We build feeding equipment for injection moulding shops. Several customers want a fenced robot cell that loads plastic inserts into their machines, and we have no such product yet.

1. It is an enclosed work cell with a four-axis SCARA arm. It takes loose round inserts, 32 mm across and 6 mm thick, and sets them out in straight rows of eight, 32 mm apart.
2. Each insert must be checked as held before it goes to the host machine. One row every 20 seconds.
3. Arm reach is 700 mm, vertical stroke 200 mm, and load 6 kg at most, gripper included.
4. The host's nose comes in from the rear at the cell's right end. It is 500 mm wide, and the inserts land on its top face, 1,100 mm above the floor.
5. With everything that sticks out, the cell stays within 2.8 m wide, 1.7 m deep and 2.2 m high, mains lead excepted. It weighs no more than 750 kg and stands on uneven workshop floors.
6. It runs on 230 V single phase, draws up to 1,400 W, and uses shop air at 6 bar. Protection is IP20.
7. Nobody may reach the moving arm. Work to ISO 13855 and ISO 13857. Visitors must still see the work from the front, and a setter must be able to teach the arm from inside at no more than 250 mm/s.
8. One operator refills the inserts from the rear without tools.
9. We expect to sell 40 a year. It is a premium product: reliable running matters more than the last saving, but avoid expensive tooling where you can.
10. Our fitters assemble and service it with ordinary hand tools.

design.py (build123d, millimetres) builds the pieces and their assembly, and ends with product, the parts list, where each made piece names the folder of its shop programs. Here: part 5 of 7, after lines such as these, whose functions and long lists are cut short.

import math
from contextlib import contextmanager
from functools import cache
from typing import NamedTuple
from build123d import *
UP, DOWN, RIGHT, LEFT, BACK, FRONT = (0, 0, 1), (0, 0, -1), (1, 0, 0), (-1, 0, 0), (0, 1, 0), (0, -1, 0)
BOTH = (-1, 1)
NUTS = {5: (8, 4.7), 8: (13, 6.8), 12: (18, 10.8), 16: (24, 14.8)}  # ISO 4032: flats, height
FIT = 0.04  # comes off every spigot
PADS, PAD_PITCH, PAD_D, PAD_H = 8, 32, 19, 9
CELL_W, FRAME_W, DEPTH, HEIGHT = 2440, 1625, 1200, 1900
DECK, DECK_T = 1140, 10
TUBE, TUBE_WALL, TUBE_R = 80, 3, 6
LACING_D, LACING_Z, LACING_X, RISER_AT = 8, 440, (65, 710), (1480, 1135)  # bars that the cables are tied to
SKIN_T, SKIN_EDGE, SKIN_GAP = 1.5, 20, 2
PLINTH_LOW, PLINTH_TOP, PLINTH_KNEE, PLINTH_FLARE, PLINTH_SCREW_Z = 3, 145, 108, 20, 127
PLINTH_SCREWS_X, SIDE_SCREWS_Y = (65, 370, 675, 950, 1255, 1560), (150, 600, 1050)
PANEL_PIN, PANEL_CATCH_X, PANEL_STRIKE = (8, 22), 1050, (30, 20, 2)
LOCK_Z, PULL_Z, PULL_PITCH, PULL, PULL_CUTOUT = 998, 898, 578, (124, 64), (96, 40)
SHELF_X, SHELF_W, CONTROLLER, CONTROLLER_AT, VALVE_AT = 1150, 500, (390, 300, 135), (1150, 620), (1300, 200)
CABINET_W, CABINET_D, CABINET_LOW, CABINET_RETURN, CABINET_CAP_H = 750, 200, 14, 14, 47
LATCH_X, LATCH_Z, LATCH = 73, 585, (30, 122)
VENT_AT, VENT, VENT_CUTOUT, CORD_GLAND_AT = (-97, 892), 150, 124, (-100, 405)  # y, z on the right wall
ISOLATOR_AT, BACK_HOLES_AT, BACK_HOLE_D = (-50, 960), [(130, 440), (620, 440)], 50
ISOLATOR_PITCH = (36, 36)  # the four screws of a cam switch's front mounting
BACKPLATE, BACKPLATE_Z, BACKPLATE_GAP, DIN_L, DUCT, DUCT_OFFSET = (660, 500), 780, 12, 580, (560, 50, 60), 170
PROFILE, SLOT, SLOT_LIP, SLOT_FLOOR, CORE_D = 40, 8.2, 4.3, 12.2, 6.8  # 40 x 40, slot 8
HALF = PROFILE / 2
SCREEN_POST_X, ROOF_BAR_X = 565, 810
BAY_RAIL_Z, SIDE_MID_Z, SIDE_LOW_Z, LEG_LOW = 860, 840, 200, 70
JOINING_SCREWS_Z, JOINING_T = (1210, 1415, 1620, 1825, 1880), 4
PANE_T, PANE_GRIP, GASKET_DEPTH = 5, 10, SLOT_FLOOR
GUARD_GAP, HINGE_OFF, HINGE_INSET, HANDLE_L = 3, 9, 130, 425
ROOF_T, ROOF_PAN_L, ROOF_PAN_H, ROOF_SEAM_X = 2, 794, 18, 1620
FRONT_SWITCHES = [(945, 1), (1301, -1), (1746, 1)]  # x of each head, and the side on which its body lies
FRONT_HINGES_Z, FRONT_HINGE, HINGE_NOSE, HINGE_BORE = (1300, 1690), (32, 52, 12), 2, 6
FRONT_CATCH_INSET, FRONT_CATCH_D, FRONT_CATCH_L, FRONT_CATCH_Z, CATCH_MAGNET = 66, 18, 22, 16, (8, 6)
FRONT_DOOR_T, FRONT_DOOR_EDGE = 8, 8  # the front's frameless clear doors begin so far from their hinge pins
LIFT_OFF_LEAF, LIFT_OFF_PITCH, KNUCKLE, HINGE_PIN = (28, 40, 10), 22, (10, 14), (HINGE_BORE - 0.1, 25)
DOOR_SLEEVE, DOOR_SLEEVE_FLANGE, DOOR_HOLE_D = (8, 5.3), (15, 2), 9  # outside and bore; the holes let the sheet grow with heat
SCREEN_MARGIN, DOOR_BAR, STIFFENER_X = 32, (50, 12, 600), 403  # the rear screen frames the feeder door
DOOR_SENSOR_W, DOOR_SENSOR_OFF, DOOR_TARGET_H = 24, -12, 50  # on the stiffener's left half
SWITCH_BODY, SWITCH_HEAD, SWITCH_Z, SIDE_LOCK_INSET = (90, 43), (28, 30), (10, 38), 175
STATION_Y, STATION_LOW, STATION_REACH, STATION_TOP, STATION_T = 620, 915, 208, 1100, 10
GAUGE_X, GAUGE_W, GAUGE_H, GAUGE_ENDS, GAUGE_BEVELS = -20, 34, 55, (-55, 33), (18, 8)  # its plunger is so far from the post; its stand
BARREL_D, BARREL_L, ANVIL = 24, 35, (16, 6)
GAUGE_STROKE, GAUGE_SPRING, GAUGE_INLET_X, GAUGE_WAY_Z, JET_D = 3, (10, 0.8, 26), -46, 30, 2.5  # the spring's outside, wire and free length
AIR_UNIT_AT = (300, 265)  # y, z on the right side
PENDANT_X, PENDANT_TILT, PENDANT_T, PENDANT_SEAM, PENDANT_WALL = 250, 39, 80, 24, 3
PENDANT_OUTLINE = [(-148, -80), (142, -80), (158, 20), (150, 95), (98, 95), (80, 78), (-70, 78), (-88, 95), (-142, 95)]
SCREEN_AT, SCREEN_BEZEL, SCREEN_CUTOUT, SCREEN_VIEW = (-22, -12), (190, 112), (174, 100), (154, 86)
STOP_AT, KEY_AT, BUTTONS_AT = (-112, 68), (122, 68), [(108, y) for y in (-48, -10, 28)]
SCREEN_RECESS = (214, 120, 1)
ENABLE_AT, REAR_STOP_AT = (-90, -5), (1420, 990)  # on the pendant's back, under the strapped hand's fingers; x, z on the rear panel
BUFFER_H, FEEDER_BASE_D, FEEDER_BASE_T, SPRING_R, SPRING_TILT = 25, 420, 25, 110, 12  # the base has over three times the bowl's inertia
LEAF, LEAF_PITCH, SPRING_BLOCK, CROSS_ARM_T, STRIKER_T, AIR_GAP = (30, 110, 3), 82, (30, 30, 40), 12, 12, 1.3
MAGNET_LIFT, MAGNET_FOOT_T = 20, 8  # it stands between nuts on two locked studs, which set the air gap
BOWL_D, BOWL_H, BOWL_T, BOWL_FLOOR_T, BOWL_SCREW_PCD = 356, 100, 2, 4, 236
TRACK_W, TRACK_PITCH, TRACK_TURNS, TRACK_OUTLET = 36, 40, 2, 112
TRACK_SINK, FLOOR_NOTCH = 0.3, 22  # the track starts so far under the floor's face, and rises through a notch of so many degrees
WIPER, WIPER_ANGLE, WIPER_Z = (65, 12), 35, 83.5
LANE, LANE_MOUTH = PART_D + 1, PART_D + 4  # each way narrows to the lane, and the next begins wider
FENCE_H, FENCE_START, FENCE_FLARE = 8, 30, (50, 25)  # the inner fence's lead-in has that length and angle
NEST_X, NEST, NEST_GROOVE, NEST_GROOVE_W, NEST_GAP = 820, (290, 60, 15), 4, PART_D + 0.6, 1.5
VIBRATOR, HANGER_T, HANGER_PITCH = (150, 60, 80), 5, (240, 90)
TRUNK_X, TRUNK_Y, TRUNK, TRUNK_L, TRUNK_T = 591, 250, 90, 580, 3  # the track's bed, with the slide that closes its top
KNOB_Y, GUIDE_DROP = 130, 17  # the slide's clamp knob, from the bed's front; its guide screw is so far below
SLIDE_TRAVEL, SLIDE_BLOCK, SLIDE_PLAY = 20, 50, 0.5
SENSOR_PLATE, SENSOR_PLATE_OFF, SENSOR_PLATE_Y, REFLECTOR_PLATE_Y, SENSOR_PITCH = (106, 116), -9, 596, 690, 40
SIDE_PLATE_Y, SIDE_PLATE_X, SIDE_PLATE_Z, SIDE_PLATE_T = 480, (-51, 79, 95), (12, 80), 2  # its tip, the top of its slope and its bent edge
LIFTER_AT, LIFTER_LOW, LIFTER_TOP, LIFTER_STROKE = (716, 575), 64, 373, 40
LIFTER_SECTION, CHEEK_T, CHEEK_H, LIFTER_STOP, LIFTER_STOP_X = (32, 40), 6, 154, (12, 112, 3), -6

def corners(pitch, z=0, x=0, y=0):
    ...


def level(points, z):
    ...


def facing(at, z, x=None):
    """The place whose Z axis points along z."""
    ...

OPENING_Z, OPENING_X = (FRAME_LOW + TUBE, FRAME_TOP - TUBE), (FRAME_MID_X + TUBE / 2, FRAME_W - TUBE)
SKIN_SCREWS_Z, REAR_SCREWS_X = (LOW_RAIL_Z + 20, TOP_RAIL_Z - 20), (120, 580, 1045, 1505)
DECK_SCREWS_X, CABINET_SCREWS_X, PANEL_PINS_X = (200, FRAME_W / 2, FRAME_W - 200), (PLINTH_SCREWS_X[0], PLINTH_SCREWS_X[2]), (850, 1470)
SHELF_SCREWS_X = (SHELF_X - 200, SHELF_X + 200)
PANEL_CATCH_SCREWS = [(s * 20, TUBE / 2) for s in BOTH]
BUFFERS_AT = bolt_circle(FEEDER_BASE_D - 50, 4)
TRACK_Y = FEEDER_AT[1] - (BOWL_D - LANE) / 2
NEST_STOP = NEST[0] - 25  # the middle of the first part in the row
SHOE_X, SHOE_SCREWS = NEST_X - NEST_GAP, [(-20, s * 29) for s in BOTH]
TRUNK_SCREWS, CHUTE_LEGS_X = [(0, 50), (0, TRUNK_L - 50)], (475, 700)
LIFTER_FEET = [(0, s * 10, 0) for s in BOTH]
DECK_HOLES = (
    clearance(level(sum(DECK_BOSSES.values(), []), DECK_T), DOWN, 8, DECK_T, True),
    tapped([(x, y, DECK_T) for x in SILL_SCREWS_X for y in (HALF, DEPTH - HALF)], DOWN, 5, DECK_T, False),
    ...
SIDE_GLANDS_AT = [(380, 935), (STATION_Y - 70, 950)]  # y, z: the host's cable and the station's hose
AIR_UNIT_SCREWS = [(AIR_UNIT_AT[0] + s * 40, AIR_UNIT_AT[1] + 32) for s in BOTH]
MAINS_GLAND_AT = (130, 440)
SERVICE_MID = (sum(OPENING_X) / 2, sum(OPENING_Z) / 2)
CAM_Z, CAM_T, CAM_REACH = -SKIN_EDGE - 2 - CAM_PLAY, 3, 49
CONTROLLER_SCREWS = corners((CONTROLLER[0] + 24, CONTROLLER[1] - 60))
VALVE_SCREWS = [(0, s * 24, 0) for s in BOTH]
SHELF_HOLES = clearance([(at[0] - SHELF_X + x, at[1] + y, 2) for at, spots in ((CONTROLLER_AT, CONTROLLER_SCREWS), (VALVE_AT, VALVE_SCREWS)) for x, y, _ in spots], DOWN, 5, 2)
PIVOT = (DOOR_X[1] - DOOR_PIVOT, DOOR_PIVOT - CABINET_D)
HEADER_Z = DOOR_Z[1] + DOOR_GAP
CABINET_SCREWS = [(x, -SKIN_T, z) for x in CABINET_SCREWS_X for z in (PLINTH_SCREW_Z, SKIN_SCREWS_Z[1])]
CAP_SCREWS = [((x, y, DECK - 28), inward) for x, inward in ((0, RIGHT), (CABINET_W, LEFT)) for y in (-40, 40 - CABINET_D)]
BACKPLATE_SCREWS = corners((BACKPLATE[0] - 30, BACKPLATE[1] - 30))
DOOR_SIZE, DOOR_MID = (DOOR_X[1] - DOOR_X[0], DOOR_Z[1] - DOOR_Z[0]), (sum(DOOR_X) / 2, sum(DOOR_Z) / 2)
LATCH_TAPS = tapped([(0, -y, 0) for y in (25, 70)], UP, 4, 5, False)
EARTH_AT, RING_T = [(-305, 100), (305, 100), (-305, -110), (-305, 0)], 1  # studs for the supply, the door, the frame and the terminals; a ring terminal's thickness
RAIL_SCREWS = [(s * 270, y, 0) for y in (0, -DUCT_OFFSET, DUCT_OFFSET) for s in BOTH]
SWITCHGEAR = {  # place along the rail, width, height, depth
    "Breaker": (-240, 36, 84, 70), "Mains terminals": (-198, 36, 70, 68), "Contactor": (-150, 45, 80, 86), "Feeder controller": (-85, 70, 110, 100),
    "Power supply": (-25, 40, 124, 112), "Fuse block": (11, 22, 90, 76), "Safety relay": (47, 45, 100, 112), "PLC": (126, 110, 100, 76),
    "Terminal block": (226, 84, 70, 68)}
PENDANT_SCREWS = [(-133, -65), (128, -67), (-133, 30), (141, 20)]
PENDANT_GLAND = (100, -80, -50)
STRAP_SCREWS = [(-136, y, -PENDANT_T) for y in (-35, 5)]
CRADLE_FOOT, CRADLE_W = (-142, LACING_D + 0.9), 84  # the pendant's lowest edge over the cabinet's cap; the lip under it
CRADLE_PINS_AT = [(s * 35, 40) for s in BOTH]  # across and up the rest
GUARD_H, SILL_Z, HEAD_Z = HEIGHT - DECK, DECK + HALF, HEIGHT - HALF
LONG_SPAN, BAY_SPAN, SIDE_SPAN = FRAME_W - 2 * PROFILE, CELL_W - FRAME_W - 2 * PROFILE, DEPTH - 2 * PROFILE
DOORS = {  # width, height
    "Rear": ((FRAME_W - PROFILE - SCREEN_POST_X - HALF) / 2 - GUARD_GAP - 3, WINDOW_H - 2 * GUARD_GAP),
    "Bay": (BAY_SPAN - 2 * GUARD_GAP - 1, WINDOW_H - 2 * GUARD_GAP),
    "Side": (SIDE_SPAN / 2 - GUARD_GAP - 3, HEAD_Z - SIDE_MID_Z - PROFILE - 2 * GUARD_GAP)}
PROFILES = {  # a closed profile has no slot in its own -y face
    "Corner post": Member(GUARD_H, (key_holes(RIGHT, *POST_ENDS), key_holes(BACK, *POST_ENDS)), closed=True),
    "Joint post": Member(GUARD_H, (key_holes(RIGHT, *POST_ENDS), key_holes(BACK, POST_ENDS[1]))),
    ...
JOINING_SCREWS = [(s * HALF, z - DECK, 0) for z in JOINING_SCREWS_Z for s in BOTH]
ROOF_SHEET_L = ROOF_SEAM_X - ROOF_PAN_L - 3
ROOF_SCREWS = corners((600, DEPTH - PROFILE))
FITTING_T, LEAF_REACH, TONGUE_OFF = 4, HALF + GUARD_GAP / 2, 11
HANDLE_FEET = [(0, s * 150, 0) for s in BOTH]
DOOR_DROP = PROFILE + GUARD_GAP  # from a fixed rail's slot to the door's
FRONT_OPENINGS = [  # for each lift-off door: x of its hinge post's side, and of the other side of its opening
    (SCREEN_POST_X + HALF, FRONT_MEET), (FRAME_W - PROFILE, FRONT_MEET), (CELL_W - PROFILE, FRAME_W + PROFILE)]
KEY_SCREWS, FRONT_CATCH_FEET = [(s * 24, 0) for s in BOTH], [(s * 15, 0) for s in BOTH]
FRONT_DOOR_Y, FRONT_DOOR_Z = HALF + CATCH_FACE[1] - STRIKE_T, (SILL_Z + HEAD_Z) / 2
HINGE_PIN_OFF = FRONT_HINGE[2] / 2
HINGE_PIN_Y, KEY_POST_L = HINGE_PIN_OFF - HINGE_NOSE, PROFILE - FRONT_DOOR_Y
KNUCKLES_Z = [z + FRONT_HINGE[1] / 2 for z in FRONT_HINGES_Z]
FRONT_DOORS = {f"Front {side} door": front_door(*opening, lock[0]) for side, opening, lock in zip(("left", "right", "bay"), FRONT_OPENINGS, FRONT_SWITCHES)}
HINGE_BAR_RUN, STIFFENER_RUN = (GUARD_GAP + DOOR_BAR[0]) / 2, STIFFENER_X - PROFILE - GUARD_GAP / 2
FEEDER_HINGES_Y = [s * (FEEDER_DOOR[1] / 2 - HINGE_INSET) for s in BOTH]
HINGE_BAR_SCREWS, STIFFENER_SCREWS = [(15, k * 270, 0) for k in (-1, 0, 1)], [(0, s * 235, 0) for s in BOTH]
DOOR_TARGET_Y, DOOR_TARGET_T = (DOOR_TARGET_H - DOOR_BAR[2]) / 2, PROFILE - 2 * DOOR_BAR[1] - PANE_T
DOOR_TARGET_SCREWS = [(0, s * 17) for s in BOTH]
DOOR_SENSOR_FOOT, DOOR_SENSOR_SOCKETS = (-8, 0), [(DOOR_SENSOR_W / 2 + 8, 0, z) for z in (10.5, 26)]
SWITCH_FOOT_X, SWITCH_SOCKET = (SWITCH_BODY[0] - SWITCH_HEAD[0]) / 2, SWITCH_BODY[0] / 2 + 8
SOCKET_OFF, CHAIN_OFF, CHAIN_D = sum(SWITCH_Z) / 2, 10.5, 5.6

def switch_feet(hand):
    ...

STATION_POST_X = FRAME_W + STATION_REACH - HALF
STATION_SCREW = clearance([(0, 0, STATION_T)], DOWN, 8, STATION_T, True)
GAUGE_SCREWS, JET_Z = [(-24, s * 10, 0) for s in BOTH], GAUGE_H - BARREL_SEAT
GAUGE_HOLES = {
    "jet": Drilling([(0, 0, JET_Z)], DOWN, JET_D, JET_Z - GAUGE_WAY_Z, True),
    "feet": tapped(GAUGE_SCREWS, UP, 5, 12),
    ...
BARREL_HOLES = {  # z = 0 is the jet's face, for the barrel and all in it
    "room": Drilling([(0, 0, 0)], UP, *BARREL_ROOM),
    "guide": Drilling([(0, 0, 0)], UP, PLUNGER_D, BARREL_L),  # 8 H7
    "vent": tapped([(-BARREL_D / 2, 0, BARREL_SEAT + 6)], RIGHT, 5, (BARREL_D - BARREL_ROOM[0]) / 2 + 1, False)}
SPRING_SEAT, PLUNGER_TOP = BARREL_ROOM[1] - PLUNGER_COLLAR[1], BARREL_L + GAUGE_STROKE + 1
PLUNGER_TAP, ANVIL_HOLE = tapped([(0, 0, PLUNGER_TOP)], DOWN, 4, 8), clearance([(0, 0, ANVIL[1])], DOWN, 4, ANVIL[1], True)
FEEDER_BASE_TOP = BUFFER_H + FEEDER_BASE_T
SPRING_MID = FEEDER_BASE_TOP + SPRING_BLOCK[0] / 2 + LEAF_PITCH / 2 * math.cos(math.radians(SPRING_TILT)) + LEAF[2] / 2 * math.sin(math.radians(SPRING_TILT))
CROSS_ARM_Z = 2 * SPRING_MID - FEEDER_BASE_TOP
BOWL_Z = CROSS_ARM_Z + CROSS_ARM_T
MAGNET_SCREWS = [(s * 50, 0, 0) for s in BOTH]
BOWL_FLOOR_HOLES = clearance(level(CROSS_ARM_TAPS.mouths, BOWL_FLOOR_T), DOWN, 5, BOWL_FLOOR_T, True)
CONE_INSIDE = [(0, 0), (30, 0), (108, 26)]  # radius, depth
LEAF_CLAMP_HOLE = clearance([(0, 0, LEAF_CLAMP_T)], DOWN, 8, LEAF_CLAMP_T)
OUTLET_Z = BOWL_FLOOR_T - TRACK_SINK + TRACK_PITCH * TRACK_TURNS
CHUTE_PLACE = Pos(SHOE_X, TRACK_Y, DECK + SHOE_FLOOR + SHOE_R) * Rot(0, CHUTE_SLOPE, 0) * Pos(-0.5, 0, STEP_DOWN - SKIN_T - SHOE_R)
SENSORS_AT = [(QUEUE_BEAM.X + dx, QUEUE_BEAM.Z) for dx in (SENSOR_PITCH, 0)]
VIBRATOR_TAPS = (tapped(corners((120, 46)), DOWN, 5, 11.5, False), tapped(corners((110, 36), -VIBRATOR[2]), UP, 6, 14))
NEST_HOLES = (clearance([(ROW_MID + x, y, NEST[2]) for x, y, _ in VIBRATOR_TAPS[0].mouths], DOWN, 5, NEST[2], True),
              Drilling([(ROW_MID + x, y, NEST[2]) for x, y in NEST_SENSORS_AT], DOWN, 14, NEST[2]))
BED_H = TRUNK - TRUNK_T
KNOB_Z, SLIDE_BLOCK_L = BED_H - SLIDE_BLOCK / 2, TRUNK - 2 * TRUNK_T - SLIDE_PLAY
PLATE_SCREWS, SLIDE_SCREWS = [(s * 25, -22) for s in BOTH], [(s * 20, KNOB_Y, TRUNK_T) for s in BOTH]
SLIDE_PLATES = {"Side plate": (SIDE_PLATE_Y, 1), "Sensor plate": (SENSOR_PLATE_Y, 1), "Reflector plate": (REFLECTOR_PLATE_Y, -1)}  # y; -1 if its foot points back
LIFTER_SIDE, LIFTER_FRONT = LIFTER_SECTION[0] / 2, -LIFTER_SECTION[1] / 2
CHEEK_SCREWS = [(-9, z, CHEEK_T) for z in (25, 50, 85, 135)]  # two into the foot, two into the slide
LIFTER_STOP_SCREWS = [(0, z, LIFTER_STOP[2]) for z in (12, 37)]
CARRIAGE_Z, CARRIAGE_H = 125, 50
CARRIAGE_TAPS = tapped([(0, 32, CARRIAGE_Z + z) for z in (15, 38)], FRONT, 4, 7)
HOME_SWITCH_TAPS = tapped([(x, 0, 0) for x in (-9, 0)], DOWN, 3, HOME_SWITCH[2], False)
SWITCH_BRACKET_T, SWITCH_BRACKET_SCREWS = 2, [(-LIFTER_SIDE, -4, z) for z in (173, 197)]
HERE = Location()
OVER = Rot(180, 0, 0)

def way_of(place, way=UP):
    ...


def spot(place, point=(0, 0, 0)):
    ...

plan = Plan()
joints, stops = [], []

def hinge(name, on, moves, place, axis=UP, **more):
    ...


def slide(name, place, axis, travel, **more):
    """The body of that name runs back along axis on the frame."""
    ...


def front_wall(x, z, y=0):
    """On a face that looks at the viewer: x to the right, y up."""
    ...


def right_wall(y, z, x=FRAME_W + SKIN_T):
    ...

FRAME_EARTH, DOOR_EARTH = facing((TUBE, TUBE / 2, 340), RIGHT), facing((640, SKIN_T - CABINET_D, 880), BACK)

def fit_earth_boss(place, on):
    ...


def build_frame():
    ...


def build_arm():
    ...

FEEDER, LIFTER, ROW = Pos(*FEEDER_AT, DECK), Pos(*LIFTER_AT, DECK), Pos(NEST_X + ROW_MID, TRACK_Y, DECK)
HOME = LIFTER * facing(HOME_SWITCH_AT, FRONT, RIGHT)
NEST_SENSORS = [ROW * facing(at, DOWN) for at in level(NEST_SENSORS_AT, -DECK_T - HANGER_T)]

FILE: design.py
def build_feeder():
    """The leaves lean clockwise, so that each upstroke throws the parts anticlockwise, up the track."""
    quarters = [FEEDER * Rot(0, 0, 90 * k) * Pos(SPRING_R, 0, SPRING_MID) * Rot(0, 0, 180) for k in range(4)]
    leaves = [q * Rot(90 - SPRING_TILT, 0, 0) for q in quarters]
    seated = facing((0, -LEAF_PITCH / 2, -LEAF[2] / 2), UP, FRONT) * Rot(0, SPRING_TILT, 0)
    plan.unit([("Rubber buffer", FEEDER * Pos(at)) for at in BUFFERS_AT], UP)
    with plan.bench("feeder base"):
        base = plan.put("Feeder base", FEEDER * Pos(0, 0, BUFFER_H))
        for leaf in leaves:
            plan.put("Spring block", leaf * seated, UP, weld=[base])
    plan.screws("Cap", 8, 35, FEEDER, level(BUFFERS_AT, FEEDER_BASE_TOP))
    magnet = FEEDER * Pos(0, 0, FEEDER_BASE_TOP + MAGNET_LIFT)
    plan.screws("Set", 8, 50, magnet, level(MAGNET_SCREWS, MAGNET_FOOT_T + 10))
    plan.unit([("Nut M8", FEEDER * Pos(at)) for at in level(MAGNET_SCREWS, FEEDER_BASE_TOP)], UP)
    plan.unit([("Nut M8", magnet * Pos(at) * OVER) for at in MAGNET_SCREWS], UP)
    plan.put("Feeder magnet", magnet)
    plan.unit([("Nut M8", magnet * Pos(at)) for at in level(MAGNET_SCREWS, MAGNET_FOOT_T)], UP)  # locked once the gap is set with a feeler gauge
    with plan.bench("cross arm", UP, 130):
        arm = plan.put("Cross arm", FEEDER * Pos(0, 0, CROSS_ARM_Z))
        plan.put("Striker", FEEDER * Pos(0, 0, CROSS_ARM_Z) * OVER, weld=[arm])
        for leaf in leaves:
            plan.put("Spring block", leaf * OVER * seated, DOWN, weld=[arm])
    for leaf in leaves:
        plan.put("Feeder leaf", leaf, way_of(leaf, LEFT))
        for end in (leaf, leaf * OVER):
            clamp = end * Pos(0, -LEAF_PITCH / 2, LEAF[2] / 2)
            plan.put("Leaf clamp", clamp, travel=20)
            plan.screws("Cap", 8, 30, clamp, LEAF_CLAMP_HOLE.mouths)
    bowl = FEEDER * Pos(0, 0, BOWL_Z)
    with plan.bench("bowl"):
        floor = plan.put("Bowl floor", bowl)
        plan.put("Bowl cone", bowl * Pos(0, 0, BOWL_FLOOR_T + CONE_INSIDE[-1][1]) * OVER, UP, weld=[floor])
        wall = plan.put("Bowl wall", bowl, weld=[floor])
        track = plan.put("Bowl track", bowl * Pos(0, 0, BOWL_FLOOR_T - TRACK_SINK - BOWL_T / 2) * Rot(0, 0, -90), travel=110, weld=[wall, floor])
        plan.put("Outer fence", bowl * front_wall(TRACK_OUTLET / 2, OUTLET_Z + (FENCE_H - BOWL_T) / 2, -BOWL_D / 2), UP, weld=[track])
        plan.put("Inner fence", bowl * Pos(0, LANE - BOWL_D / 2, OUTLET_Z), weld=[track])
        plan.put("Bowl wiper", bowl * Pos(0, 0, WIPER_Z), weld=[wall])
    plan.screws("Sunk", 5, 12, bowl, BOWL_FLOOR_HOLES.mouths, travel=BOWL_H + 20)


def build_track():
    nest = Pos(NEST_X, TRACK_Y, DECK)
    with plan.bench("nest drive", DOWN):
        plan.put("Vibrator hanger", ROW)
        plan.put("Nest vibrator", ROW, travel=90)
        plan.screws("Cap", 6, 14, ROW, level(VIBRATOR_TAPS[1].mouths, -VIBRATOR[2] - HANGER_T), DOWN)
        for place in NEST_SENSORS:
            plan.through_wall("Nest sensor", place, 12, HANGER_T)
    plan.screws("Cap", 6, 14, ROW, corners(HANGER_PITCH, -DECK_T - HANGER_T), DOWN, travel=160)
    rail_copy = plan.put("Nest rail", nest)
    plan.screws("Sunk", 5, 25, nest, NEST_HOLES[0].mouths)
    shoe = Pos(SHOE_X, TRACK_Y, DECK)
    plan.put("Chute shoe", shoe)
    plan.screws("Button", 5, 12, shoe, level(SHOE_SCREWS, FITTING_T))
    for k in range(PADS):
        plan.put("Insert", nest * Pos(NEST_STOP - k * PAD_PITCH, 0, NEST[2] - NEST_GROOVE), rests=[rail_copy])
    build_track_bed()
    with plan.bench("chute", UP, 160):
        chute = plan.put("Chute", CHUTE_PLACE)
        for piece, x in zip(("Long chute leg", "Short chute leg"), CHUTE_LEGS_X):
            plan.put(piece, Pos(x, TRACK_Y, DECK), DOWN, weld=[chute])
    plan.screws("Button", 5, 10, HERE, [(x - 20, TRACK_Y + 32, DECK + 2) for x in CHUTE_LEGS_X])
    build_escapement()


def build_track_bed():
    origin = Pos(TRUNK_X, TRUNK_Y, DECK)
    with plan.bench("track bed"):
        bed = plan.put("Track bed", origin)
        for y, way in ((TRUNK_T, FRONT), (TRUNK_L, BACK)):
            plan.put("Bed end", origin * front_wall(0, 0, y), way, weld=[bed])
    plan.screws("Cap", 5, 12, origin, level(TRUNK_SCREWS, TRUNK_T), travel=TRUNK + 10)
    lid, guide = origin * Pos(0, 0, BED_H), origin * facing((TRUNK / 2 - TRUNK_T, KNOB_Y, KNOB_Z), LEFT, BACK)
    with plan.bench("track slide", body="track slide"):
        plan.put("Slide block", guide)
        plan.put("Track slide", lid)
        plan.screws("Sunk", 4, 12, lid, SLIDE_SCREWS)
        for piece, (y, way) in SLIDE_PLATES.items():
            place = facing((TRUNK_X, y, DECK + TRUNK), UP, (way, 0, 0))
            plan.put(piece, place)
            plan.screws("Button", 5, 10, place, level(PLATE_SCREWS, SIDE_PLATE_T if piece == "Side plate" else TRUNK_T))
        for x, z in SENSORS_AT:
            plan.through_wall("Track sensor", front_wall(x, z, SENSOR_PLATE_Y - TRUNK_T), 12, TRUNK_T)
            plan.put("Reflector", front_wall(x, z, REFLECTOR_PLATE_Y), path=[(0, -10, 0), (0, 0, 80)], glue=["Reflector plate-1"])
    screw = plan.put("Guide screw", guide * facing((0, GUIDE_DROP, 0), DOWN), travel=20, body="track slide")
    knob = plan.put("Star knob", guide * facing((0, 0, -TRUNK_T), DOWN), travel=20, body="track slide")
    slide("track slide", guide, BACK, SLIDE_TRAVEL, holds_by=[knob, bed])
    stops.extend({"joint": "track slide", "at": end, "between": [screw, bed]} for end in (-SLIDE_TRAVEL, 0))

def build_escapement():
    with plan.bench("escapement"):
        plan.put("Lifter foot", LIFTER)
        stop = LIFTER * front_wall(LIFTER_STOP_X, 0, LIFTER_FRONT)
        plan.put("Lifter stop", stop)
        plan.screws("Button", 4, 10, stop, LIFTER_STOP_SCREWS)
        plan.unit([("Lifter body", LIFTER), ("Lifter carriage", LIFTER, "gate")], UP)
        for x, out, seat_z in ((-LIFTER_SIDE - CHEEK_T, DOWN, 0), (LIFTER_SIDE, UP, CHEEK_T)):
            cheek = LIFTER * right_wall(0, 0, x)
            plan.put("Lifter cheek", cheek, way_of(cheek, out))
            plan.screws("Cap", 5, 14, cheek, level(CHEEK_SCREWS, seat_z), out)
        plan.put("Gate finger", LIFTER, BACK, body="gate")
        plan.screws("Button", 4, 8, LIFTER * Pos(0, 2, 0), CARRIAGE_TAPS.mouths, BACK, "gate")
        with plan.bench("home switch", LEFT):
            plan.put("Switch bracket", LIFTER)
            plan.put("Home switch", HOME, BACK)
            plan.screws("Button", 3, 8, HOME, level(HOME_SWITCH_TAPS.mouths, SWITCH_BRACKET_T))
        plan.screws("Button", 4, 8, LIFTER * Pos(-SWITCH_BRACKET_T, 0, 0), SWITCH_BRACKET_SCREWS, LEFT)
    plan.screws("Cap", 5, 20, LIFTER, level(LIFTER_FEET, -DECK_T), DOWN, travel=160)
    slide("gate", LIFTER * Pos(0, 7, CARRIAGE_Z), UP, LIFTER_STROKE)


def fit_rail(piece, place, way=UP, travel=60):
    """A rail comes with both joint screws in its ends; their heads slide along the slots of the posts."""
    with plan.bench(f"{piece.lower()} {len(plan.places.get(piece, [])) + 1}", way, travel):
        name = plan.put(piece, place)
        plan.screws("Button", 8, 20, place, [(0, 0, -SLOT_LIP)], DOWN)
        plan.screws("Button", 8, 20, place, [(0, 0, PROFILES[piece].length + SLOT_LIP)])
    return name


def fit_pane(piece, place, way, travel, opening=None):
    with plan.bench(f"{piece.lower()} {len(plan.places.get(piece, [])) + 1}", way, travel):
        plan.put(piece, place)
        plan.steps.append({"put": [plan.copy(f"{opening or piece} gasket", place)], "in_place": "wound"})


WALLS_Y, LEG_X = (HALF, DEPTH - HALF), CELL_W - HALF


def along_x(x, y, z):
    """A rail from x toward the right; a closed face looks out of the guard."""
    return facing((x, y, z), RIGHT, DOWN if y < DEPTH / 2 else UP)


def build_guard():
    middle = (SILL_Z + HEAD_Z) / 2

    def long_wall(y, first, second):
        fit_rail(first[0], facing((PROFILE, y, first[1]), RIGHT, DOWN), RIGHT, LONG_SPAN)
        fit_rail("Rear screen post" if y > HALF else "Front screen post", Pos(SCREEN_POST_X, y, DECK + PROFILE), LEFT, SCREEN_POST_X + PROFILE)
        fit_rail(second[0], facing((PROFILE, y, second[1]), RIGHT, DOWN), RIGHT, LONG_SPAN)

    with plan.bench("long walls", UP, 700):
        long_wall(WALLS_Y[0], ("Front sill", SILL_Z), ("Front head rail", HEAD_Z))
        fit_rail("Side rail", facing((ROOF_BAR_X, PROFILE, HEAD_Z), BACK, UP), RIGHT, LONG_SPAN)
        long_wall(WALLS_Y[1], ("Rear head rail", HEAD_Z), ("Rear sill", SILL_Z))
    plan.screws("Sunk", 5, 35, HERE, level(DECK_HOLES[1].mouths, DECK + PROFILE - SLOT_FLOOR))
    plan.steps[-1] = {"put": plan.steps[-1]["put"], "path": [(0, 0, 50), (0, 60, 0), (0, 0, GUARD_H)]}
    for piece, y in zip(("Front screen", "Rear screen"), WALLS_Y):
        fit_pane(piece, front_wall((PROFILE + SCREEN_POST_X - HALF) / 2, middle, y), LEFT, SCREEN_POST_X, "Front screen")
    for y, turn in zip(WALLS_Y, (0, -90)):
        plan.put("Corner post", Pos(HALF, y, DECK) * Rot(0, 0, turn), travel=GUARD_H)
        plan.put("Joint post", Pos(FRAME_W - HALF, y, DECK), travel=GUARD_H)
    fit_rail("Side rail", facing((HALF, PROFILE, SILL_Z), BACK, UP), UP, GUARD_H)
    fit_pane("Left screen", right_wall(DEPTH / 2, middle, HALF), UP, GUARD_H)
    for x in (HALF, FRAME_W - HALF):
        fit_rail("Side rail", facing((x, PROFILE, HEAD_Z), BACK, UP))


def build_bay():
    """The bay is framed clear of the cell, where a key reaches every joint screw, and is then pushed up to it."""
    with plan.bench("bay", RIGHT, CELL_W - FRAME_W):
        frame_bay()
    plan.fitting("Joining plate", front_wall(FRAME_W, DECK), JOINING_SCREWS, True)
    for z in (JOINING_SCREWS_Z[0], JOINING_SCREWS_Z[3]):
        plan.fitting("Joining strap", facing((FRAME_W, DEPTH, z), BACK, LEFT), [(s * HALF, 0) for s in BOTH], True)


def frame_bay():
    plan.put("Bay post", Pos(FRAME_W + HALF, HALF, SIDE_LOW_Z - HALF))
    plan.put("Joint post", Pos(FRAME_W + HALF, WALLS_Y[1], DECK))
    for y, leg in zip(WALLS_Y, ("Front bay leg", "Rear bay leg")):
        foot = Pos(LEG_X, y, 0)
        with plan.bench(leg.lower()):
            plan.unit([("Bay foot", foot), ("Bay foot pad", foot)], UP)
            plan.put("Nut M12", foot * Pos(0, 0, LEG_LOW) * OVER, UP)
            plan.put(leg, foot * Pos(0, 0, LEG_LOW))
    start = FRAME_W + PROFILE
    fit_rail("Bay rail", along_x(start, HALF, SIDE_LOW_Z), UP, HEIGHT - SIDE_LOW_Z + PROFILE)
    fit_pane("Low bay pane", front_wall(start + BAY_SPAN / 2, (SIDE_LOW_Z + BAY_RAIL_Z) / 2, HALF), UP, HEIGHT - SIDE_LOW_Z)
    fit_rail("Bay rail", along_x(start, HALF, BAY_RAIL_Z), UP, HEIGHT - BAY_RAIL_Z + PROFILE)
    fit_pane("Bay pane", front_wall(start + BAY_SPAN / 2, (BAY_RAIL_Z + SILL_Z) / 2, HALF), UP, HEIGHT - BAY_RAIL_Z)
    for y in WALLS_Y:
        for z in (SILL_Z, HEAD_Z):
            fit_rail("Bay rail", along_x(start, y, z), UP, HEIGHT - z + PROFILE)
    fit_rail("Side rail", facing((LEG_X, PROFILE, SIDE_LOW_Z), BACK, UP), UP, HEIGHT)
    fit_pane("Side pane", right_wall(DEPTH / 2, (SIDE_LOW_Z + SIDE_MID_Z) / 2, LEG_X), UP, HEIGHT)
    for z in (SIDE_MID_Z, HEAD_Z):
        fit_rail("Side rail", facing((LEG_X, PROFILE, z), BACK, UP), UP, HEIGHT - z + PROFILE)


switches = []


def fit_switch(place, head):
    hand = round(way_of(place, BACK)[2])
    foot = switch_feet(hand)
    plan.hammer_nuts(place, foot)
    name, _ = plan.unit([("Left door switch" if hand > 0 else "Right door switch", place), (head, place)], way_of(place), 40)
    plan.screws("Button", 5, 12, place, level(foot, FITTING_T), travel=60)
    switches.append((name, [place * facing((SWITCH_FOOT_X + s * SWITCH_SOCKET, hand * DOOR_DROP, SOCKET_OFF), (s, 0, 0)) for s in BOTH]))


def inside_face(at, inward, along=None):
    """On the inner face of a wall; its y points up unless along turns it over."""
    return facing(at, inward, along or tuple(Vector(UP).cross(Vector(inward))))


def build_door(name, kind, edge, along, out, lock=None):
    """edge: the middle of the gap at its hinges, on the guard's outer face; along: toward its free edge; lock: x and side of a rear door's lock."""
    w, h = DOORS[kind]
    top, inward = HEAD_Z - HALF - GUARD_GAP, tuple(-Vector(out))
    stile = "Side door stile" if kind == "Side" else "Rear door stile"

    def at(run, depth, z):
        return tuple(Vector(*edge, z) + Vector(along) * (run + GUARD_GAP / 2) - Vector(out) * depth)

    leaves = [facing((*edge, z), out, along) for z in (top - HINGE_INSET, top - h + HINGE_INSET)]
    run, body = (abs(lock[0] - edge[0]) - GUARD_GAP / 2, (lock[1], 0, 0)) if lock else (w - SIDE_LOCK_INSET, along)
    switch = inside_face(at(run, PROFILE, top - HALF), inward, body)
    catch = inside_face(at(w - 60, PROFILE, top - h + HALF), inward)
    fit_switch(switch, "Black switch head")
    magnet = plan.fitting("Door catch", catch, [(0, -DOOR_DROP)])
    for leaf in leaves:
        plan.hammer_nuts(leaf, [(-LEAF_REACH, 0)], True)
    with plan.bench(name, out, 80, name):
        plan.put(stile, facing(at(HALF, HALF, top - h), UP, along))
        fit_rail(f"{kind} door rail", facing(at(PROFILE, HALF, top - h + HALF), along, UP), DOWN)
        plan.put(stile, facing(at(w - HALF, HALF, top - h), UP, along))
        fit_pane(f"{kind} door pane", inside_face(at(w / 2, HALF, top - h / 2), inward), UP, h)
        fit_rail(f"{kind} door rail", facing(at(PROFILE, HALF, top - HALF), along, UP))
        plan.fitting("Door handle", facing(at(w - HALF, 0, top - 312), out, along), HANDLE_FEET, True)
        plan.fitting("Switch key", switch, KEY_SCREWS)
        plate = plan.fitting("Catch plate", catch, [(0, 0)])
        for leaf in leaves:
            plan.hammer_nuts(leaf, [(LEAF_REACH, 0)], True)
            plan.unit([("Hinge post leaf", leaf, "frame"), ("Hinge door leaf", leaf)], out)
            plan.screws("Button", 5, 12, leaf, [(LEAF_REACH, 0, FITTING_T)])
    for leaf in leaves:
        plan.screws("Button", 5, 12, leaf, [(-LEAF_REACH, 0, FITTING_T)])
    hinge(name, "frame", name, leaves[0] * Pos(0, 0, HINGE_OFF), tuple(Vector(along).cross(Vector(out))), range=[0, 170 if kind == "Rear" else 190], holds_by=[magnet, plate])
    stops.append({"joint": name, "at": 0, "between": [plate, magnet]})


def fit_front_opening(near, far, lock):
    """What the frame carries of a front door: its lock, its catch and the sockets of its hinges."""
    way = math.copysign(1, far - near)
    fit_switch(inside_face((lock[0], PROFILE, HEAD_Z - DOOR_DROP), BACK, (lock[1], 0, 0)), "Switch head")
    catch = Pos(far - way * FRONT_CATCH_INSET, HALF, DECK + PROFILE)
    plan.hammer_nuts(catch, FRONT_CATCH_FEET)
    plan.unit([("Front catch", catch), ("Catch magnet", catch)], UP)
    plan.screws("Button", 5, 12, catch, level(FRONT_CATCH_FEET, FITTING_T), travel=60)
    for z in FRONT_HINGES_Z:
        plan.fitting("Hinge socket", facing((near, HALF, z), (way, 0, 0), BACK), [(0, 0)], True)


FRONT_SWINGS = (122, 96, 122)  # each door opens until its edge meets its post, or the joining plate


def hang_front_doors():
    """Each is built on the bench and dropped onto its sockets wide open; once it is shut, the head rail keeps it from being lifted off."""
    seat_z = FRONT_DOOR_T + DOOR_SLEEVE_FLANGE[1]
    for k, ((piece, door), (near, _), swing) in enumerate(zip(FRONT_DOORS.items(), FRONT_OPENINGS, FRONT_SWINGS), 1):
        name, face, axis = piece.lower(), front_wall(near, FRONT_DOOR_Z, FRONT_DOOR_Y), (0, 0, -door.hand)
        knuckles = [Pos(near + door.hand * HINGE_PIN_OFF, HINGE_PIN_Y, z) for z in KNUCKLES_Z]
        key, knob = face * Pos(*door.key, -KEY_POST_L) * OVER, face * Pos(*door.knob, 0)
        with plan.bench(name, body=name, turn={"at": spot(knuckles[0]), "axis": axis, "angle": 90}, path=[(0, 0, HINGE_PIN[1] + 5), (0, -80, 0)]):
            plan.put(piece, face)
            plan.unit([("Door sleeve", face * Pos(*at, FRONT_DOOR_T)) for at in (*door.leaves, *door.posts, door.strike)], FRONT)
            for place, seats in zip(knuckles, (door.leaves[:2], door.leaves[2:])):
                plan.put("Left lift-off leaf" if door.hand > 0 else "Right lift-off leaf", place, BACK)
                plan.screws("Button", 5, 20, face, level(seats, seat_z))
            for at in door.posts:
                plan.put("Key post", face * Pos(*at, 0) * OVER)
                plan.screws("Button", 5, 20, face, [(*at, seat_z)])
            plan.put("Switch key", key)
            plan.screws("Button", 5, 12, key, level(KEY_SCREWS, FITTING_T))
            strike = plan.put("Door strike", face * Pos(*door.strike, 0) * OVER)
            plan.put("Nut M5", face * Pos(*door.strike, seat_z))
            plan.put("Door sleeve", knob * OVER)
            plan.put("Door knob", knob * Pos(0, 0, FRONT_DOOR_T))
            plan.screws("Button", 5, 20, knob, [(0, 0, -DOOR_SLEEVE_FLANGE[1])], DOWN)
        hinge(name, "frame", name, knuckles[0], axis, range=[0, swing], holds_by=[f"Catch magnet-{k}", strike], lifts_off=True)
        stops.append({"joint": name, "at": 0, "between": [strike, f"Catch magnet-{k}"]})


def build_feeder_door():
    name, (_, bar_t, bar_l) = "feeder door", DOOR_BAR
    face = facing((PROFILE + GUARD_GAP / 2, DEPTH, (SILL_Z + HEAD_Z) / 2), BACK, RIGHT)
    inner, leaves = face * Pos(0, 0, -bar_t - PANE_T), [face * Pos(0, y, 0) for y in FEEDER_HINGES_Y]
    grip, target = face * Pos(STIFFENER_RUN, 0, -bar_t), inner * Pos(STIFFENER_RUN + DOOR_SENSOR_OFF, DOOR_TARGET_Y, -bar_t) * OVER
    mount = inside_face((STIFFENER_X + DOOR_SENSOR_OFF, DEPTH - PROFILE, HEAD_Z), FRONT)
    sensor = plan.fitting("Door sensor", mount, [DOOR_SENSOR_FOOT])
    switches.append((sensor, [mount * facing(at, RIGHT) for at in DOOR_SENSOR_SOCKETS]))
    for leaf in leaves:
        plan.hammer_nuts(leaf, [(-LEAF_REACH, 0)], True)
    with plan.bench(name, BACK, 80, name):
        plan.put("Feeder door", inner)
        plan.put("Hinge bar", face * facing((HINGE_BAR_RUN, -bar_l / 2, -bar_t / 2), BACK, RIGHT), BACK)
        plan.screws("Button", 5, 12, inner * Pos(HINGE_BAR_RUN, 0, 0), HINGE_BAR_SCREWS, DOWN)
        plan.put("Door stiffener", inner * facing((STIFFENER_RUN, -bar_l / 2, -bar_t / 2), BACK, RIGHT), FRONT)
        plan.screws("Button", 5, 12, grip, STIFFENER_SCREWS)
        plan.put("Door handle", grip)
        plan.screws("Button", 5, 20, grip, level(HANDLE_FEET, FITTING_T), travel=60)
        plate = plan.put("Door target", target)
        plan.screws("Button", 4, 10, target, level(DOOR_TARGET_SCREWS, FITTING_T))
        for leaf in leaves:
            plan.unit([("Hinge post leaf", leaf, "frame"), ("Hinge door leaf", leaf)], BACK)
            plan.screws("Button", 5, 12, leaf, [(LEAF_REACH, 0, FITTING_T)])
    for leaf in leaves:
        plan.screws("Button", 5, 12, leaf, [(-LEAF_REACH, 0, FITTING_T)])
    hinge(name, "frame", name, leaves[0] * Pos(0, 0, HINGE_OFF), range=[0, 190], holds_by=[sensor, plate])
    stops.append({"joint": name, "at": 0, "between": [plate, sensor]})


TIE_BLOCKS = [  # along the chain of door switches: the profile, and the place on it
    *(("Rear screen post-1", inside_face((SCREEN_POST_X, DEPTH - PROFILE, z), FRONT, UP)) for z in (1320, 1780)),
    *(("Rear head rail-1" if x < FRAME_W else "Bay rail-6", inside_face((x, DEPTH - PROFILE, HEAD_Z), FRONT)) for x in (500, 680, 1460, 2060, 2320)),
    *(("Side rail-7", inside_face((CELL_W - PROFILE, y, HEAD_Z), LEFT)) for y in (1080, 120)),
    *(("Front head rail-1" if x < FRAME_W else "Bay rail-4", inside_face((x, PROFILE, HEAD_Z), BACK)) for x in (2320, 2060, 1460))]


def build_doors():
    for (near, far), lock in zip(FRONT_OPENINGS, FRONT_SWITCHES):
        fit_front_opening(near, far, lock)
    gap, locks = GUARD_GAP / 2, FRONT_SWITCHES  # the rear locks face the front ones
    build_door("rear left door", "Rear", (SCREEN_POST_X + HALF + gap, DEPTH), RIGHT, BACK, locks[0])
    build_door("rear right door", "Rear", (FRAME_W - PROFILE - gap, DEPTH), LEFT, BACK, locks[1])
    build_door("bay door", "Bay", (CELL_W - PROFILE - gap, DEPTH), LEFT, BACK, locks[2])
    build_door("side rear door", "Side", (CELL_W, DEPTH - PROFILE - gap), FRONT, RIGHT)
    build_door("side front door", "Side", (CELL_W, PROFILE + gap), BACK, RIGHT)
    build_feeder_door()
    plan.put("Socket cap", switches[0][1][0], travel=12, press=[switches[0][0]])
    for profile, place in TIE_BLOCKS:
        plan.twist_in("Tie block", place, clamp=[profile])


def build_roof():
    for piece, x in (("Roof sheet", ROOF_SHEET_L / 2), *(("Roof pan", ROOF_SEAM_X + s * (ROOF_PAN_L / 2 + 1)) for s in BOTH)):
        place = Pos(x, DEPTH / 2, HEIGHT)
        plan.hammer_nuts(place, ROOF_SCREWS)
        plan.put(piece, place)
        plan.screws("Button", 5, 10, place, level(ROOF_SCREWS, ROOF_T))


AIR_UNIT = Pos(FRAME_W + SKIN_T, *AIR_UNIT_AT)
STATION = Pos(STATION_POST_X, STATION_Y, STATION_TOP)
GAUGE = STATION * Pos(GAUGE_X, 0, STATION_T)
GAUGE_INLET, JET = GAUGE * facing((GAUGE_INLET_X, 0, 0), DOWN), GAUGE * Pos(0, 0, JET_Z)


def fit_skin(piece, place, screws_at, out):
    plan.put(piece, place, way_of(place, out), 25)
    plan.screws("Button", 5, 10, place, [(a, z, SKIN_T * (out == UP)) for a in screws_at for z in SKIN_SCREWS_Z], out)


def build_right_side():
    fit_skin("Right panel", right_wall(0, 0, FRAME_W), SIDE_SCREWS_Y, UP)
    for at in SIDE_GLANDS_AT:
        plan.through_wall("Gland", right_wall(*at), 16, SKIN_T)
    plan.unit([("Air unit", AIR_UNIT), ("Air knob", AIR_UNIT * Pos(56, -30, 20))], RIGHT)
    plan.screws("Button", 5, 12, HERE, [(FRAME_W + SKIN_T + 3, y, z) for y, z in AIR_UNIT_SCREWS], RIGHT)
    plan.unit([("Nut M5", facing((FRAME_W, y, z), LEFT)) for y, z in AIR_UNIT_SCREWS], LEFT)
    arm = right_wall(STATION_Y, STATION_LOW)
    plan.put("Station arm", arm)
    plan.screws("Cap", 8, 20, arm, [(0, 0, -TUBE_WALL - SKIN_T)], DOWN, travel=TUBE + 30)
    plan.screws("Button", 8, 20, arm, [(0, 0, PROFILES["Station arm"].length + SLOT_LIP)])
    plan.put("Station post", Pos(STATION_POST_X, STATION_Y, STATION_LOW - HALF))
    plan.put("Station plate", STATION)
    plan.screws("Sunk", 8, 25, STATION, STATION_SCREW.mouths)
    build_gauge()


def build_gauge():
    with plan.bench("gauge"):
        plan.put("Gauge stand", GAUGE)
        plan.put("Hose fitting", GAUGE_INLET)
        plan.put("Blanking screw", GAUGE * facing(GAUGE_HOLES["way"].mouths[0], LEFT))
        plan.put("Gauge spring", JET)
        with plan.bench("gauge head"):
            plan.put("Gauge barrel", JET)
            with plan.on("gauge"):
                plan.put("Gauge plunger", JET, DOWN)
                plan.put("Gauge anvil", JET * Pos(0, 0, PLUNGER_TOP))
                plan.screws("Sunk", 4, 12, JET * Pos(0, 0, PLUNGER_TOP), ANVIL_HOLE.mouths)
            plan.put("Silencer", JET * facing(BARREL_HOLES["vent"].mouths[0], LEFT))
        plan.screws("Set", 3, 5, GAUGE * Pos(0, -FIT / 2, 0), GAUGE_HOLES["set screw"].mouths, BACK)
    plan.screws("Cap", 5, 20, GAUGE, level(GAUGE_SCREWS, -STATION_T), DOWN)


SHELF_TOP = OPENING_Z[0] + 2


def build_shelf():
    shelf = Pos(SHELF_X, 0, OPENING_Z[0])
    plan.put("Controller shelf", shelf, FRONT, DEPTH)
    plan.screws("Button", 5, 10, HERE, [(x, y, SHELF_TOP) for x in SHELF_SCREWS_X for y in (TUBE / 2, DEPTH - TUBE / 2)])
    for piece, at, seats in (("Arm controller", CONTROLLER_AT, CONTROLLER_SCREWS), ("Valve block", VALVE_AT, VALVE_SCREWS)):
        plan.put(piece, Pos(*at, SHELF_TOP), path=[(0, 0, 20), (0, -at[1] - 200, 0)])
        plan.screws("Button", 5, 12, Pos(*at, SHELF_TOP), level(seats, 3))
    plan.unit([("Nut M5", shelf * Pos(at) * OVER) for at in level(SHELF_HOLES.mouths, 0)], DOWN)


BACKPLATE_AT = front_wall(CABINET_W / 2, BACKPLATE_Z, -SKIN_T - BACKPLATE_GAP)
DIN_RAIL = BACKPLATE_AT * Pos(0, 0, 2)


def fit_cam(spindle, angle, body=None):
    plan.put("Latch cam", spindle * Pos(0, 0, CAM_Z) * Rot(0, 0, angle) * OVER, body=body)
    plan.screws("Button", 5, 10, spindle, [(0, 0, CAM_Z - CAM_T)], DOWN, body)


def build_cabinet():
    with plan.bench("cabinet", FRONT):
        shell = plan.put("Cabinet shell")
        header = plan.put("Cabinet header", Pos(0, 0, HEADER_Z), UP, 80, weld=[shell])
        floor = plan.put("Cabinet floor", HERE, DOWN, weld=[shell])
        plan.put("Cabinet shoe", Pos(0, -CABINET_D, CABINET_LOW), LEFT, weld=[shell, floor])
        plan.put("Weld nut", Pos(*PIVOT, HEADER_Z + 2), travel=80, weld=[header])
        plan.put("Weld nut", Pos(*PIVOT, CABINET_LOW - 2) * OVER, weld=[floor])
        plan.put("Keeper", Pos(SKIN_T, SKIN_EDGE - CABINET_D, LATCH_Z), RIGHT, weld=[shell])
        for at in BACKPLATE_SCREWS:
            plan.put("Weld boss", BACKPLATE_AT * Pos(at) * Pos(0, 0, -BACKPLATE_GAP), travel=CABINET_D, weld=[shell])
        for at, inward in CAP_SCREWS:
            plan.put("Clinch nut", facing(at, inward) * Pos(0, 0, SKIN_T), press=[shell])
    plan.screws("Button", 5, 10, HERE, CABINET_SCREWS, FRONT)
    for at in BACK_HOLES_AT:
        plan.put("Cable bush", front_wall(*at, -SKIN_T), press=[shell])
    plan.put("Vent filter", right_wall(*VENT_AT, CABINET_W), snap=[shell])
    plan.through_wall("Gland", right_wall(*CORD_GLAND_AT, CABINET_W), 16, SKIN_T)
    with plan.bench("switchgear", FRONT, CABINET_D):
        plate = plan.put("Backplate", BACKPLATE_AT)
        for at in RAIL_SCREWS:
            plan.put("Clinch nut", BACKPLATE_AT * Pos(at) * OVER, press=[plate])
        for at in EARTH_AT:
            plan.put("Earth stud", BACKPLATE_AT * Pos(at), BACK, press=[plate])
        for z in (0, NUTS[5][1] + RING_T):
            plan.unit([("Nut M5", DIN_RAIL * Pos(*at, z)) for at in EARTH_AT], FRONT)
        din = plan.put("DIN rail", DIN_RAIL)
        plan.unit([("Wire duct", DIN_RAIL * Pos(0, s * DUCT_OFFSET, 0)) for s in BOTH], FRONT)
        plan.screws("Button", 4, 8, DIN_RAIL, [(x, y, 2 if y else 1) for x, y, _ in RAIL_SCREWS])
        for piece, (x, *_) in SWITCHGEAR.items():
            plan.put(piece, DIN_RAIL * Pos(x, 0, 0), snap=[din])
    plan.screws("Button", 6, 10, DIN_RAIL, BACKPLATE_SCREWS)
    isolator = facing((0, *ISOLATOR_AT), LEFT, FRONT)
    plan.put("Isolator", isolator, RIGHT, 20)
    plan.put("Isolator knob", isolator)
    plan.screws("Button", 4, 16, isolator, corners(ISOLATOR_PITCH, 4))
    latch = front_wall(LATCH_X, LATCH_Z, -CABINET_D)
    pivots = [facing((*PIVOT, CABINET_LOW), UP), facing((*PIVOT, HEADER_Z), DOWN)]
    plan.unit([("Pivot washer", place) for place in pivots], FRONT)
    with plan.bench("cabinet door", FRONT, body="cabinet door"):
        door = plan.put("Cabinet door", facing((DOOR_MID[0], -CABINET_D, DOOR_MID[1]), BACK, RIGHT))
        fit_earth_boss(DOOR_EARTH, door)
        pair = plan.unit([("Latch housing", latch), ("Latch handle", latch, "latch")], FRONT)
        plan.screws("Button", 4, 6, latch, level(LATCH_TAPS.mouths, -SKIN_T), DOWN)
    for place in pivots:
        plan.put("Pivot screw", place, path=[way_of(place, (0, 0, 30)), (-10, 45, 0), (0, 0, DECK)])
    fit_cam(latch, 180, "latch")
    with plan.bench("cabinet cap"):
        cap = plan.put("Cabinet cap", Pos(0, 0, DECK))
        bar = plan.put("Cradle bar", facing((PENDANT_X - CRADLE_W / 2, CRADLE_FOOT[0], DECK + LACING_D / 2), RIGHT), UP, weld=[cap])
        foot = Pos(PENDANT_X, CRADLE_FOOT[0], DECK)
        cradle = plan.put("Pendant cradle", foot, weld=[cap, bar])
        for x, y in CRADLE_PINS_AT:
            plan.put("Cradle pin", foot * Pos(x, y * math.cos(math.radians(PENDANT_TILT)), 0), weld=[cap, cradle])
    for at, inward in CAP_SCREWS:
        plan.screws("Button", 4, 8, facing(at, inward), [(0, 0, -SKIN_T)], DOWN)
    hinge("latch", "cabinet door", "latch", latch, FRONT, range=[0, 90], holds_by=pair)
    hinge("cabinet door", "frame", "cabinet door", pivots[0], range=[0, 110], after={"latch": 90}, holds_by="hand")
    stops.append({"joint": "cabinet door", "at": 0, "between": [door, "Keeper-2"]})


PENDANT = Pos(PENDANT_X, CRADLE_FOOT[0], DECK + CRADLE_FOOT[1]) * Rot(PENDANT_TILT, 0, 0) * Pos(0, -PENDANT_OUTLINE[0][1], PENDANT_T)


def build_pendant():
    with plan.bench("pendant"):
        plan.put("Pendant back", PENDANT, rests=["Pendant cradle-1"])
        plan.through_wall("Pendant gland", PENDANT * facing(PENDANT_GLAND, FRONT), 16, PENDANT_WALL)
        plan.through_wall("Enabling switch", PENDANT * Pos(*ENABLE_AT, -PENDANT_T) * OVER, 16, PENDANT_WALL)
        plan.put("Hand strap", PENDANT, way_of(PENDANT, DOWN))
        plan.unit([("Tapping screw", PENDANT * facing(at, DOWN)) for at in level(STRAP_SCREWS, -PENDANT_T - 2)], way_of(PENDANT, DOWN))
        with plan.bench("pendant front", way_of(PENDANT)):
            front = plan.put("Pendant front", PENDANT)
            screen, glass = plan.unit([(piece, PENDANT * Pos(*SCREEN_AT, -SCREEN_RECESS[2])) for piece in ("Touch panel", "Touch glass")], way_of(PENDANT))
            plan.joins += [[screen, front, "glue"], [glass, screen, "glue"]]  # double-sided foam tape
            plan.unit([(piece, PENDANT * Pos(STOP_AT)) for piece in ("Stop switch", "Stop mushroom")], way_of(PENDANT))
            plan.put("Locknut M16", PENDANT * Pos(*STOP_AT, -PENDANT_WALL) * OVER)
            for piece, at in zip(("Key switch", "Yellow button", "Red button", "Green button"), (KEY_AT, *BUTTONS_AT)):
                plan.through_wall(piece, PENDANT * Pos(at), 16, PENDANT_WALL)
        plan.unit([("Tapping screw", PENDANT * facing(at, DOWN)) for at in level(PENDANT_SCREWS, -PENDANT_SEAM - 5)], way_of(PENDANT, DOWN))

def close_frame():
    for piece, place, screws_at in (("Front plinth", HERE, PLINTH_SCREWS_X[3:-1]), ("Rear plinth", Pos(FRAME_W, DEPTH, 0) * Rot(0, 0, 180), REAR_SCREWS_X),
                                    ("Side plinth", Pos(FRAME_W, 0, 0) * Rot(0, 0, 90), SIDE_SCREWS_Y), ("Left plinth", Pos(0, DEPTH, 0) * Rot(0, 0, -90), SIDE_SCREWS_Y)):
        plan.put(piece, place, way_of(place, FRONT))
        plan.screws("Button", 5, 10, place, [(x, -SKIN_T, PLINTH_SCREW_Z) for x in screws_at], FRONT)
    plan.put("Plinth corner", Pos(0, -SKIN_T, 0.2), FRONT)
    plan.screws("Button", 5, 10, HERE, [(PLINTH_SCREWS_X[-1], -2 * SKIN_T, PLINTH_SCREW_Z)], FRONT)
    plan.unit([("Panel pin", Pos(x, 12, OPENING_Z[0])) for x in PANEL_PINS_X], UP)
    catch = Pos(PANEL_CATCH_X, 0, OPENING_Z[1])
    magnet = plan.put("Panel catch", catch, DOWN)
    plan.screws("Button", 5, 12, catch, level(PANEL_CATCH_SCREWS, -4), DOWN)
    lock = front_wall(SERVICE_MID[0], LOCK_Z)
    with plan.bench("service panel", turn={"at": (0, 6.5, OPENING_Z[0] + SKIN_GAP), "axis": RIGHT, "angle": 6}, path=[(0, 0, PANEL_PIN[1]), (0, -80, 0)]):
        panel = plan.put("Service panel", facing((SERVICE_MID[0], 0, SERVICE_MID[1]), BACK, RIGHT))
        plan.put("Panel strike", catch * facing((0, SKIN_T, -19), BACK, RIGHT), weld=[panel], magnet=[magnet])
        for s in BOTH:
            plan.put("Recessed pull", front_wall(SERVICE_MID[0] + s * PULL_PITCH / 2, PULL_Z), snap=[panel])
        pair = plan.unit([("Lock barrel", lock), ("Lock plug", lock, "lock")], FRONT)
        plan.put("Locknut M22", lock * Pos(0, 0, -SKIN_T) * OVER)
    fit_cam(lock, 90, "lock")
    hinge("lock", "frame", "lock", lock, FRONT, range=[0, 90], holds_by=pair)
    fit_skin("Left panel", right_wall(0, 0, -SKIN_T), SIDE_SCREWS_Y, DOWN)
    rear = front_wall(0, 0, DEPTH + SKIN_T)
    with plan.bench("rear panel", BACK):
        plan.put("Rear panel", rear)
        plan.through_wall("Gland", rear * Pos(MAINS_GLAND_AT) * OVER, 16, SKIN_T)
        plan.unit([(piece, rear * Pos(REAR_STOP_AT) * OVER) for piece in ("Stop switch", "Stop mushroom")], BACK)
        plan.put("Locknut M16", rear * Pos(*REAR_STOP_AT, SKIN_T))
    plan.screws("Button", 5, 10, rear, [(x, z, 0) for x in REAR_SCREWS_X for z in SKIN_SCREWS_Z], DOWN)


for build in (build_frame, build_shelf, build_right_side, build_arm, build_feeder, build_track, build_guard, build_bay, build_doors, build_cabinet, build_pendant, build_roof, close_frame,
              hang_front_doors):
    build()
slide("gauge", JET * Pos(0, 0, BARREL_L), UP, GAUGE_STROKE)
stops.extend({"joint": "gauge", "at": end, "between": ["Gauge plunger-1", other]} for end, other in ((-GAUGE_STROKE, "Gauge stand-1"), (0, "Gauge barrel-1")))
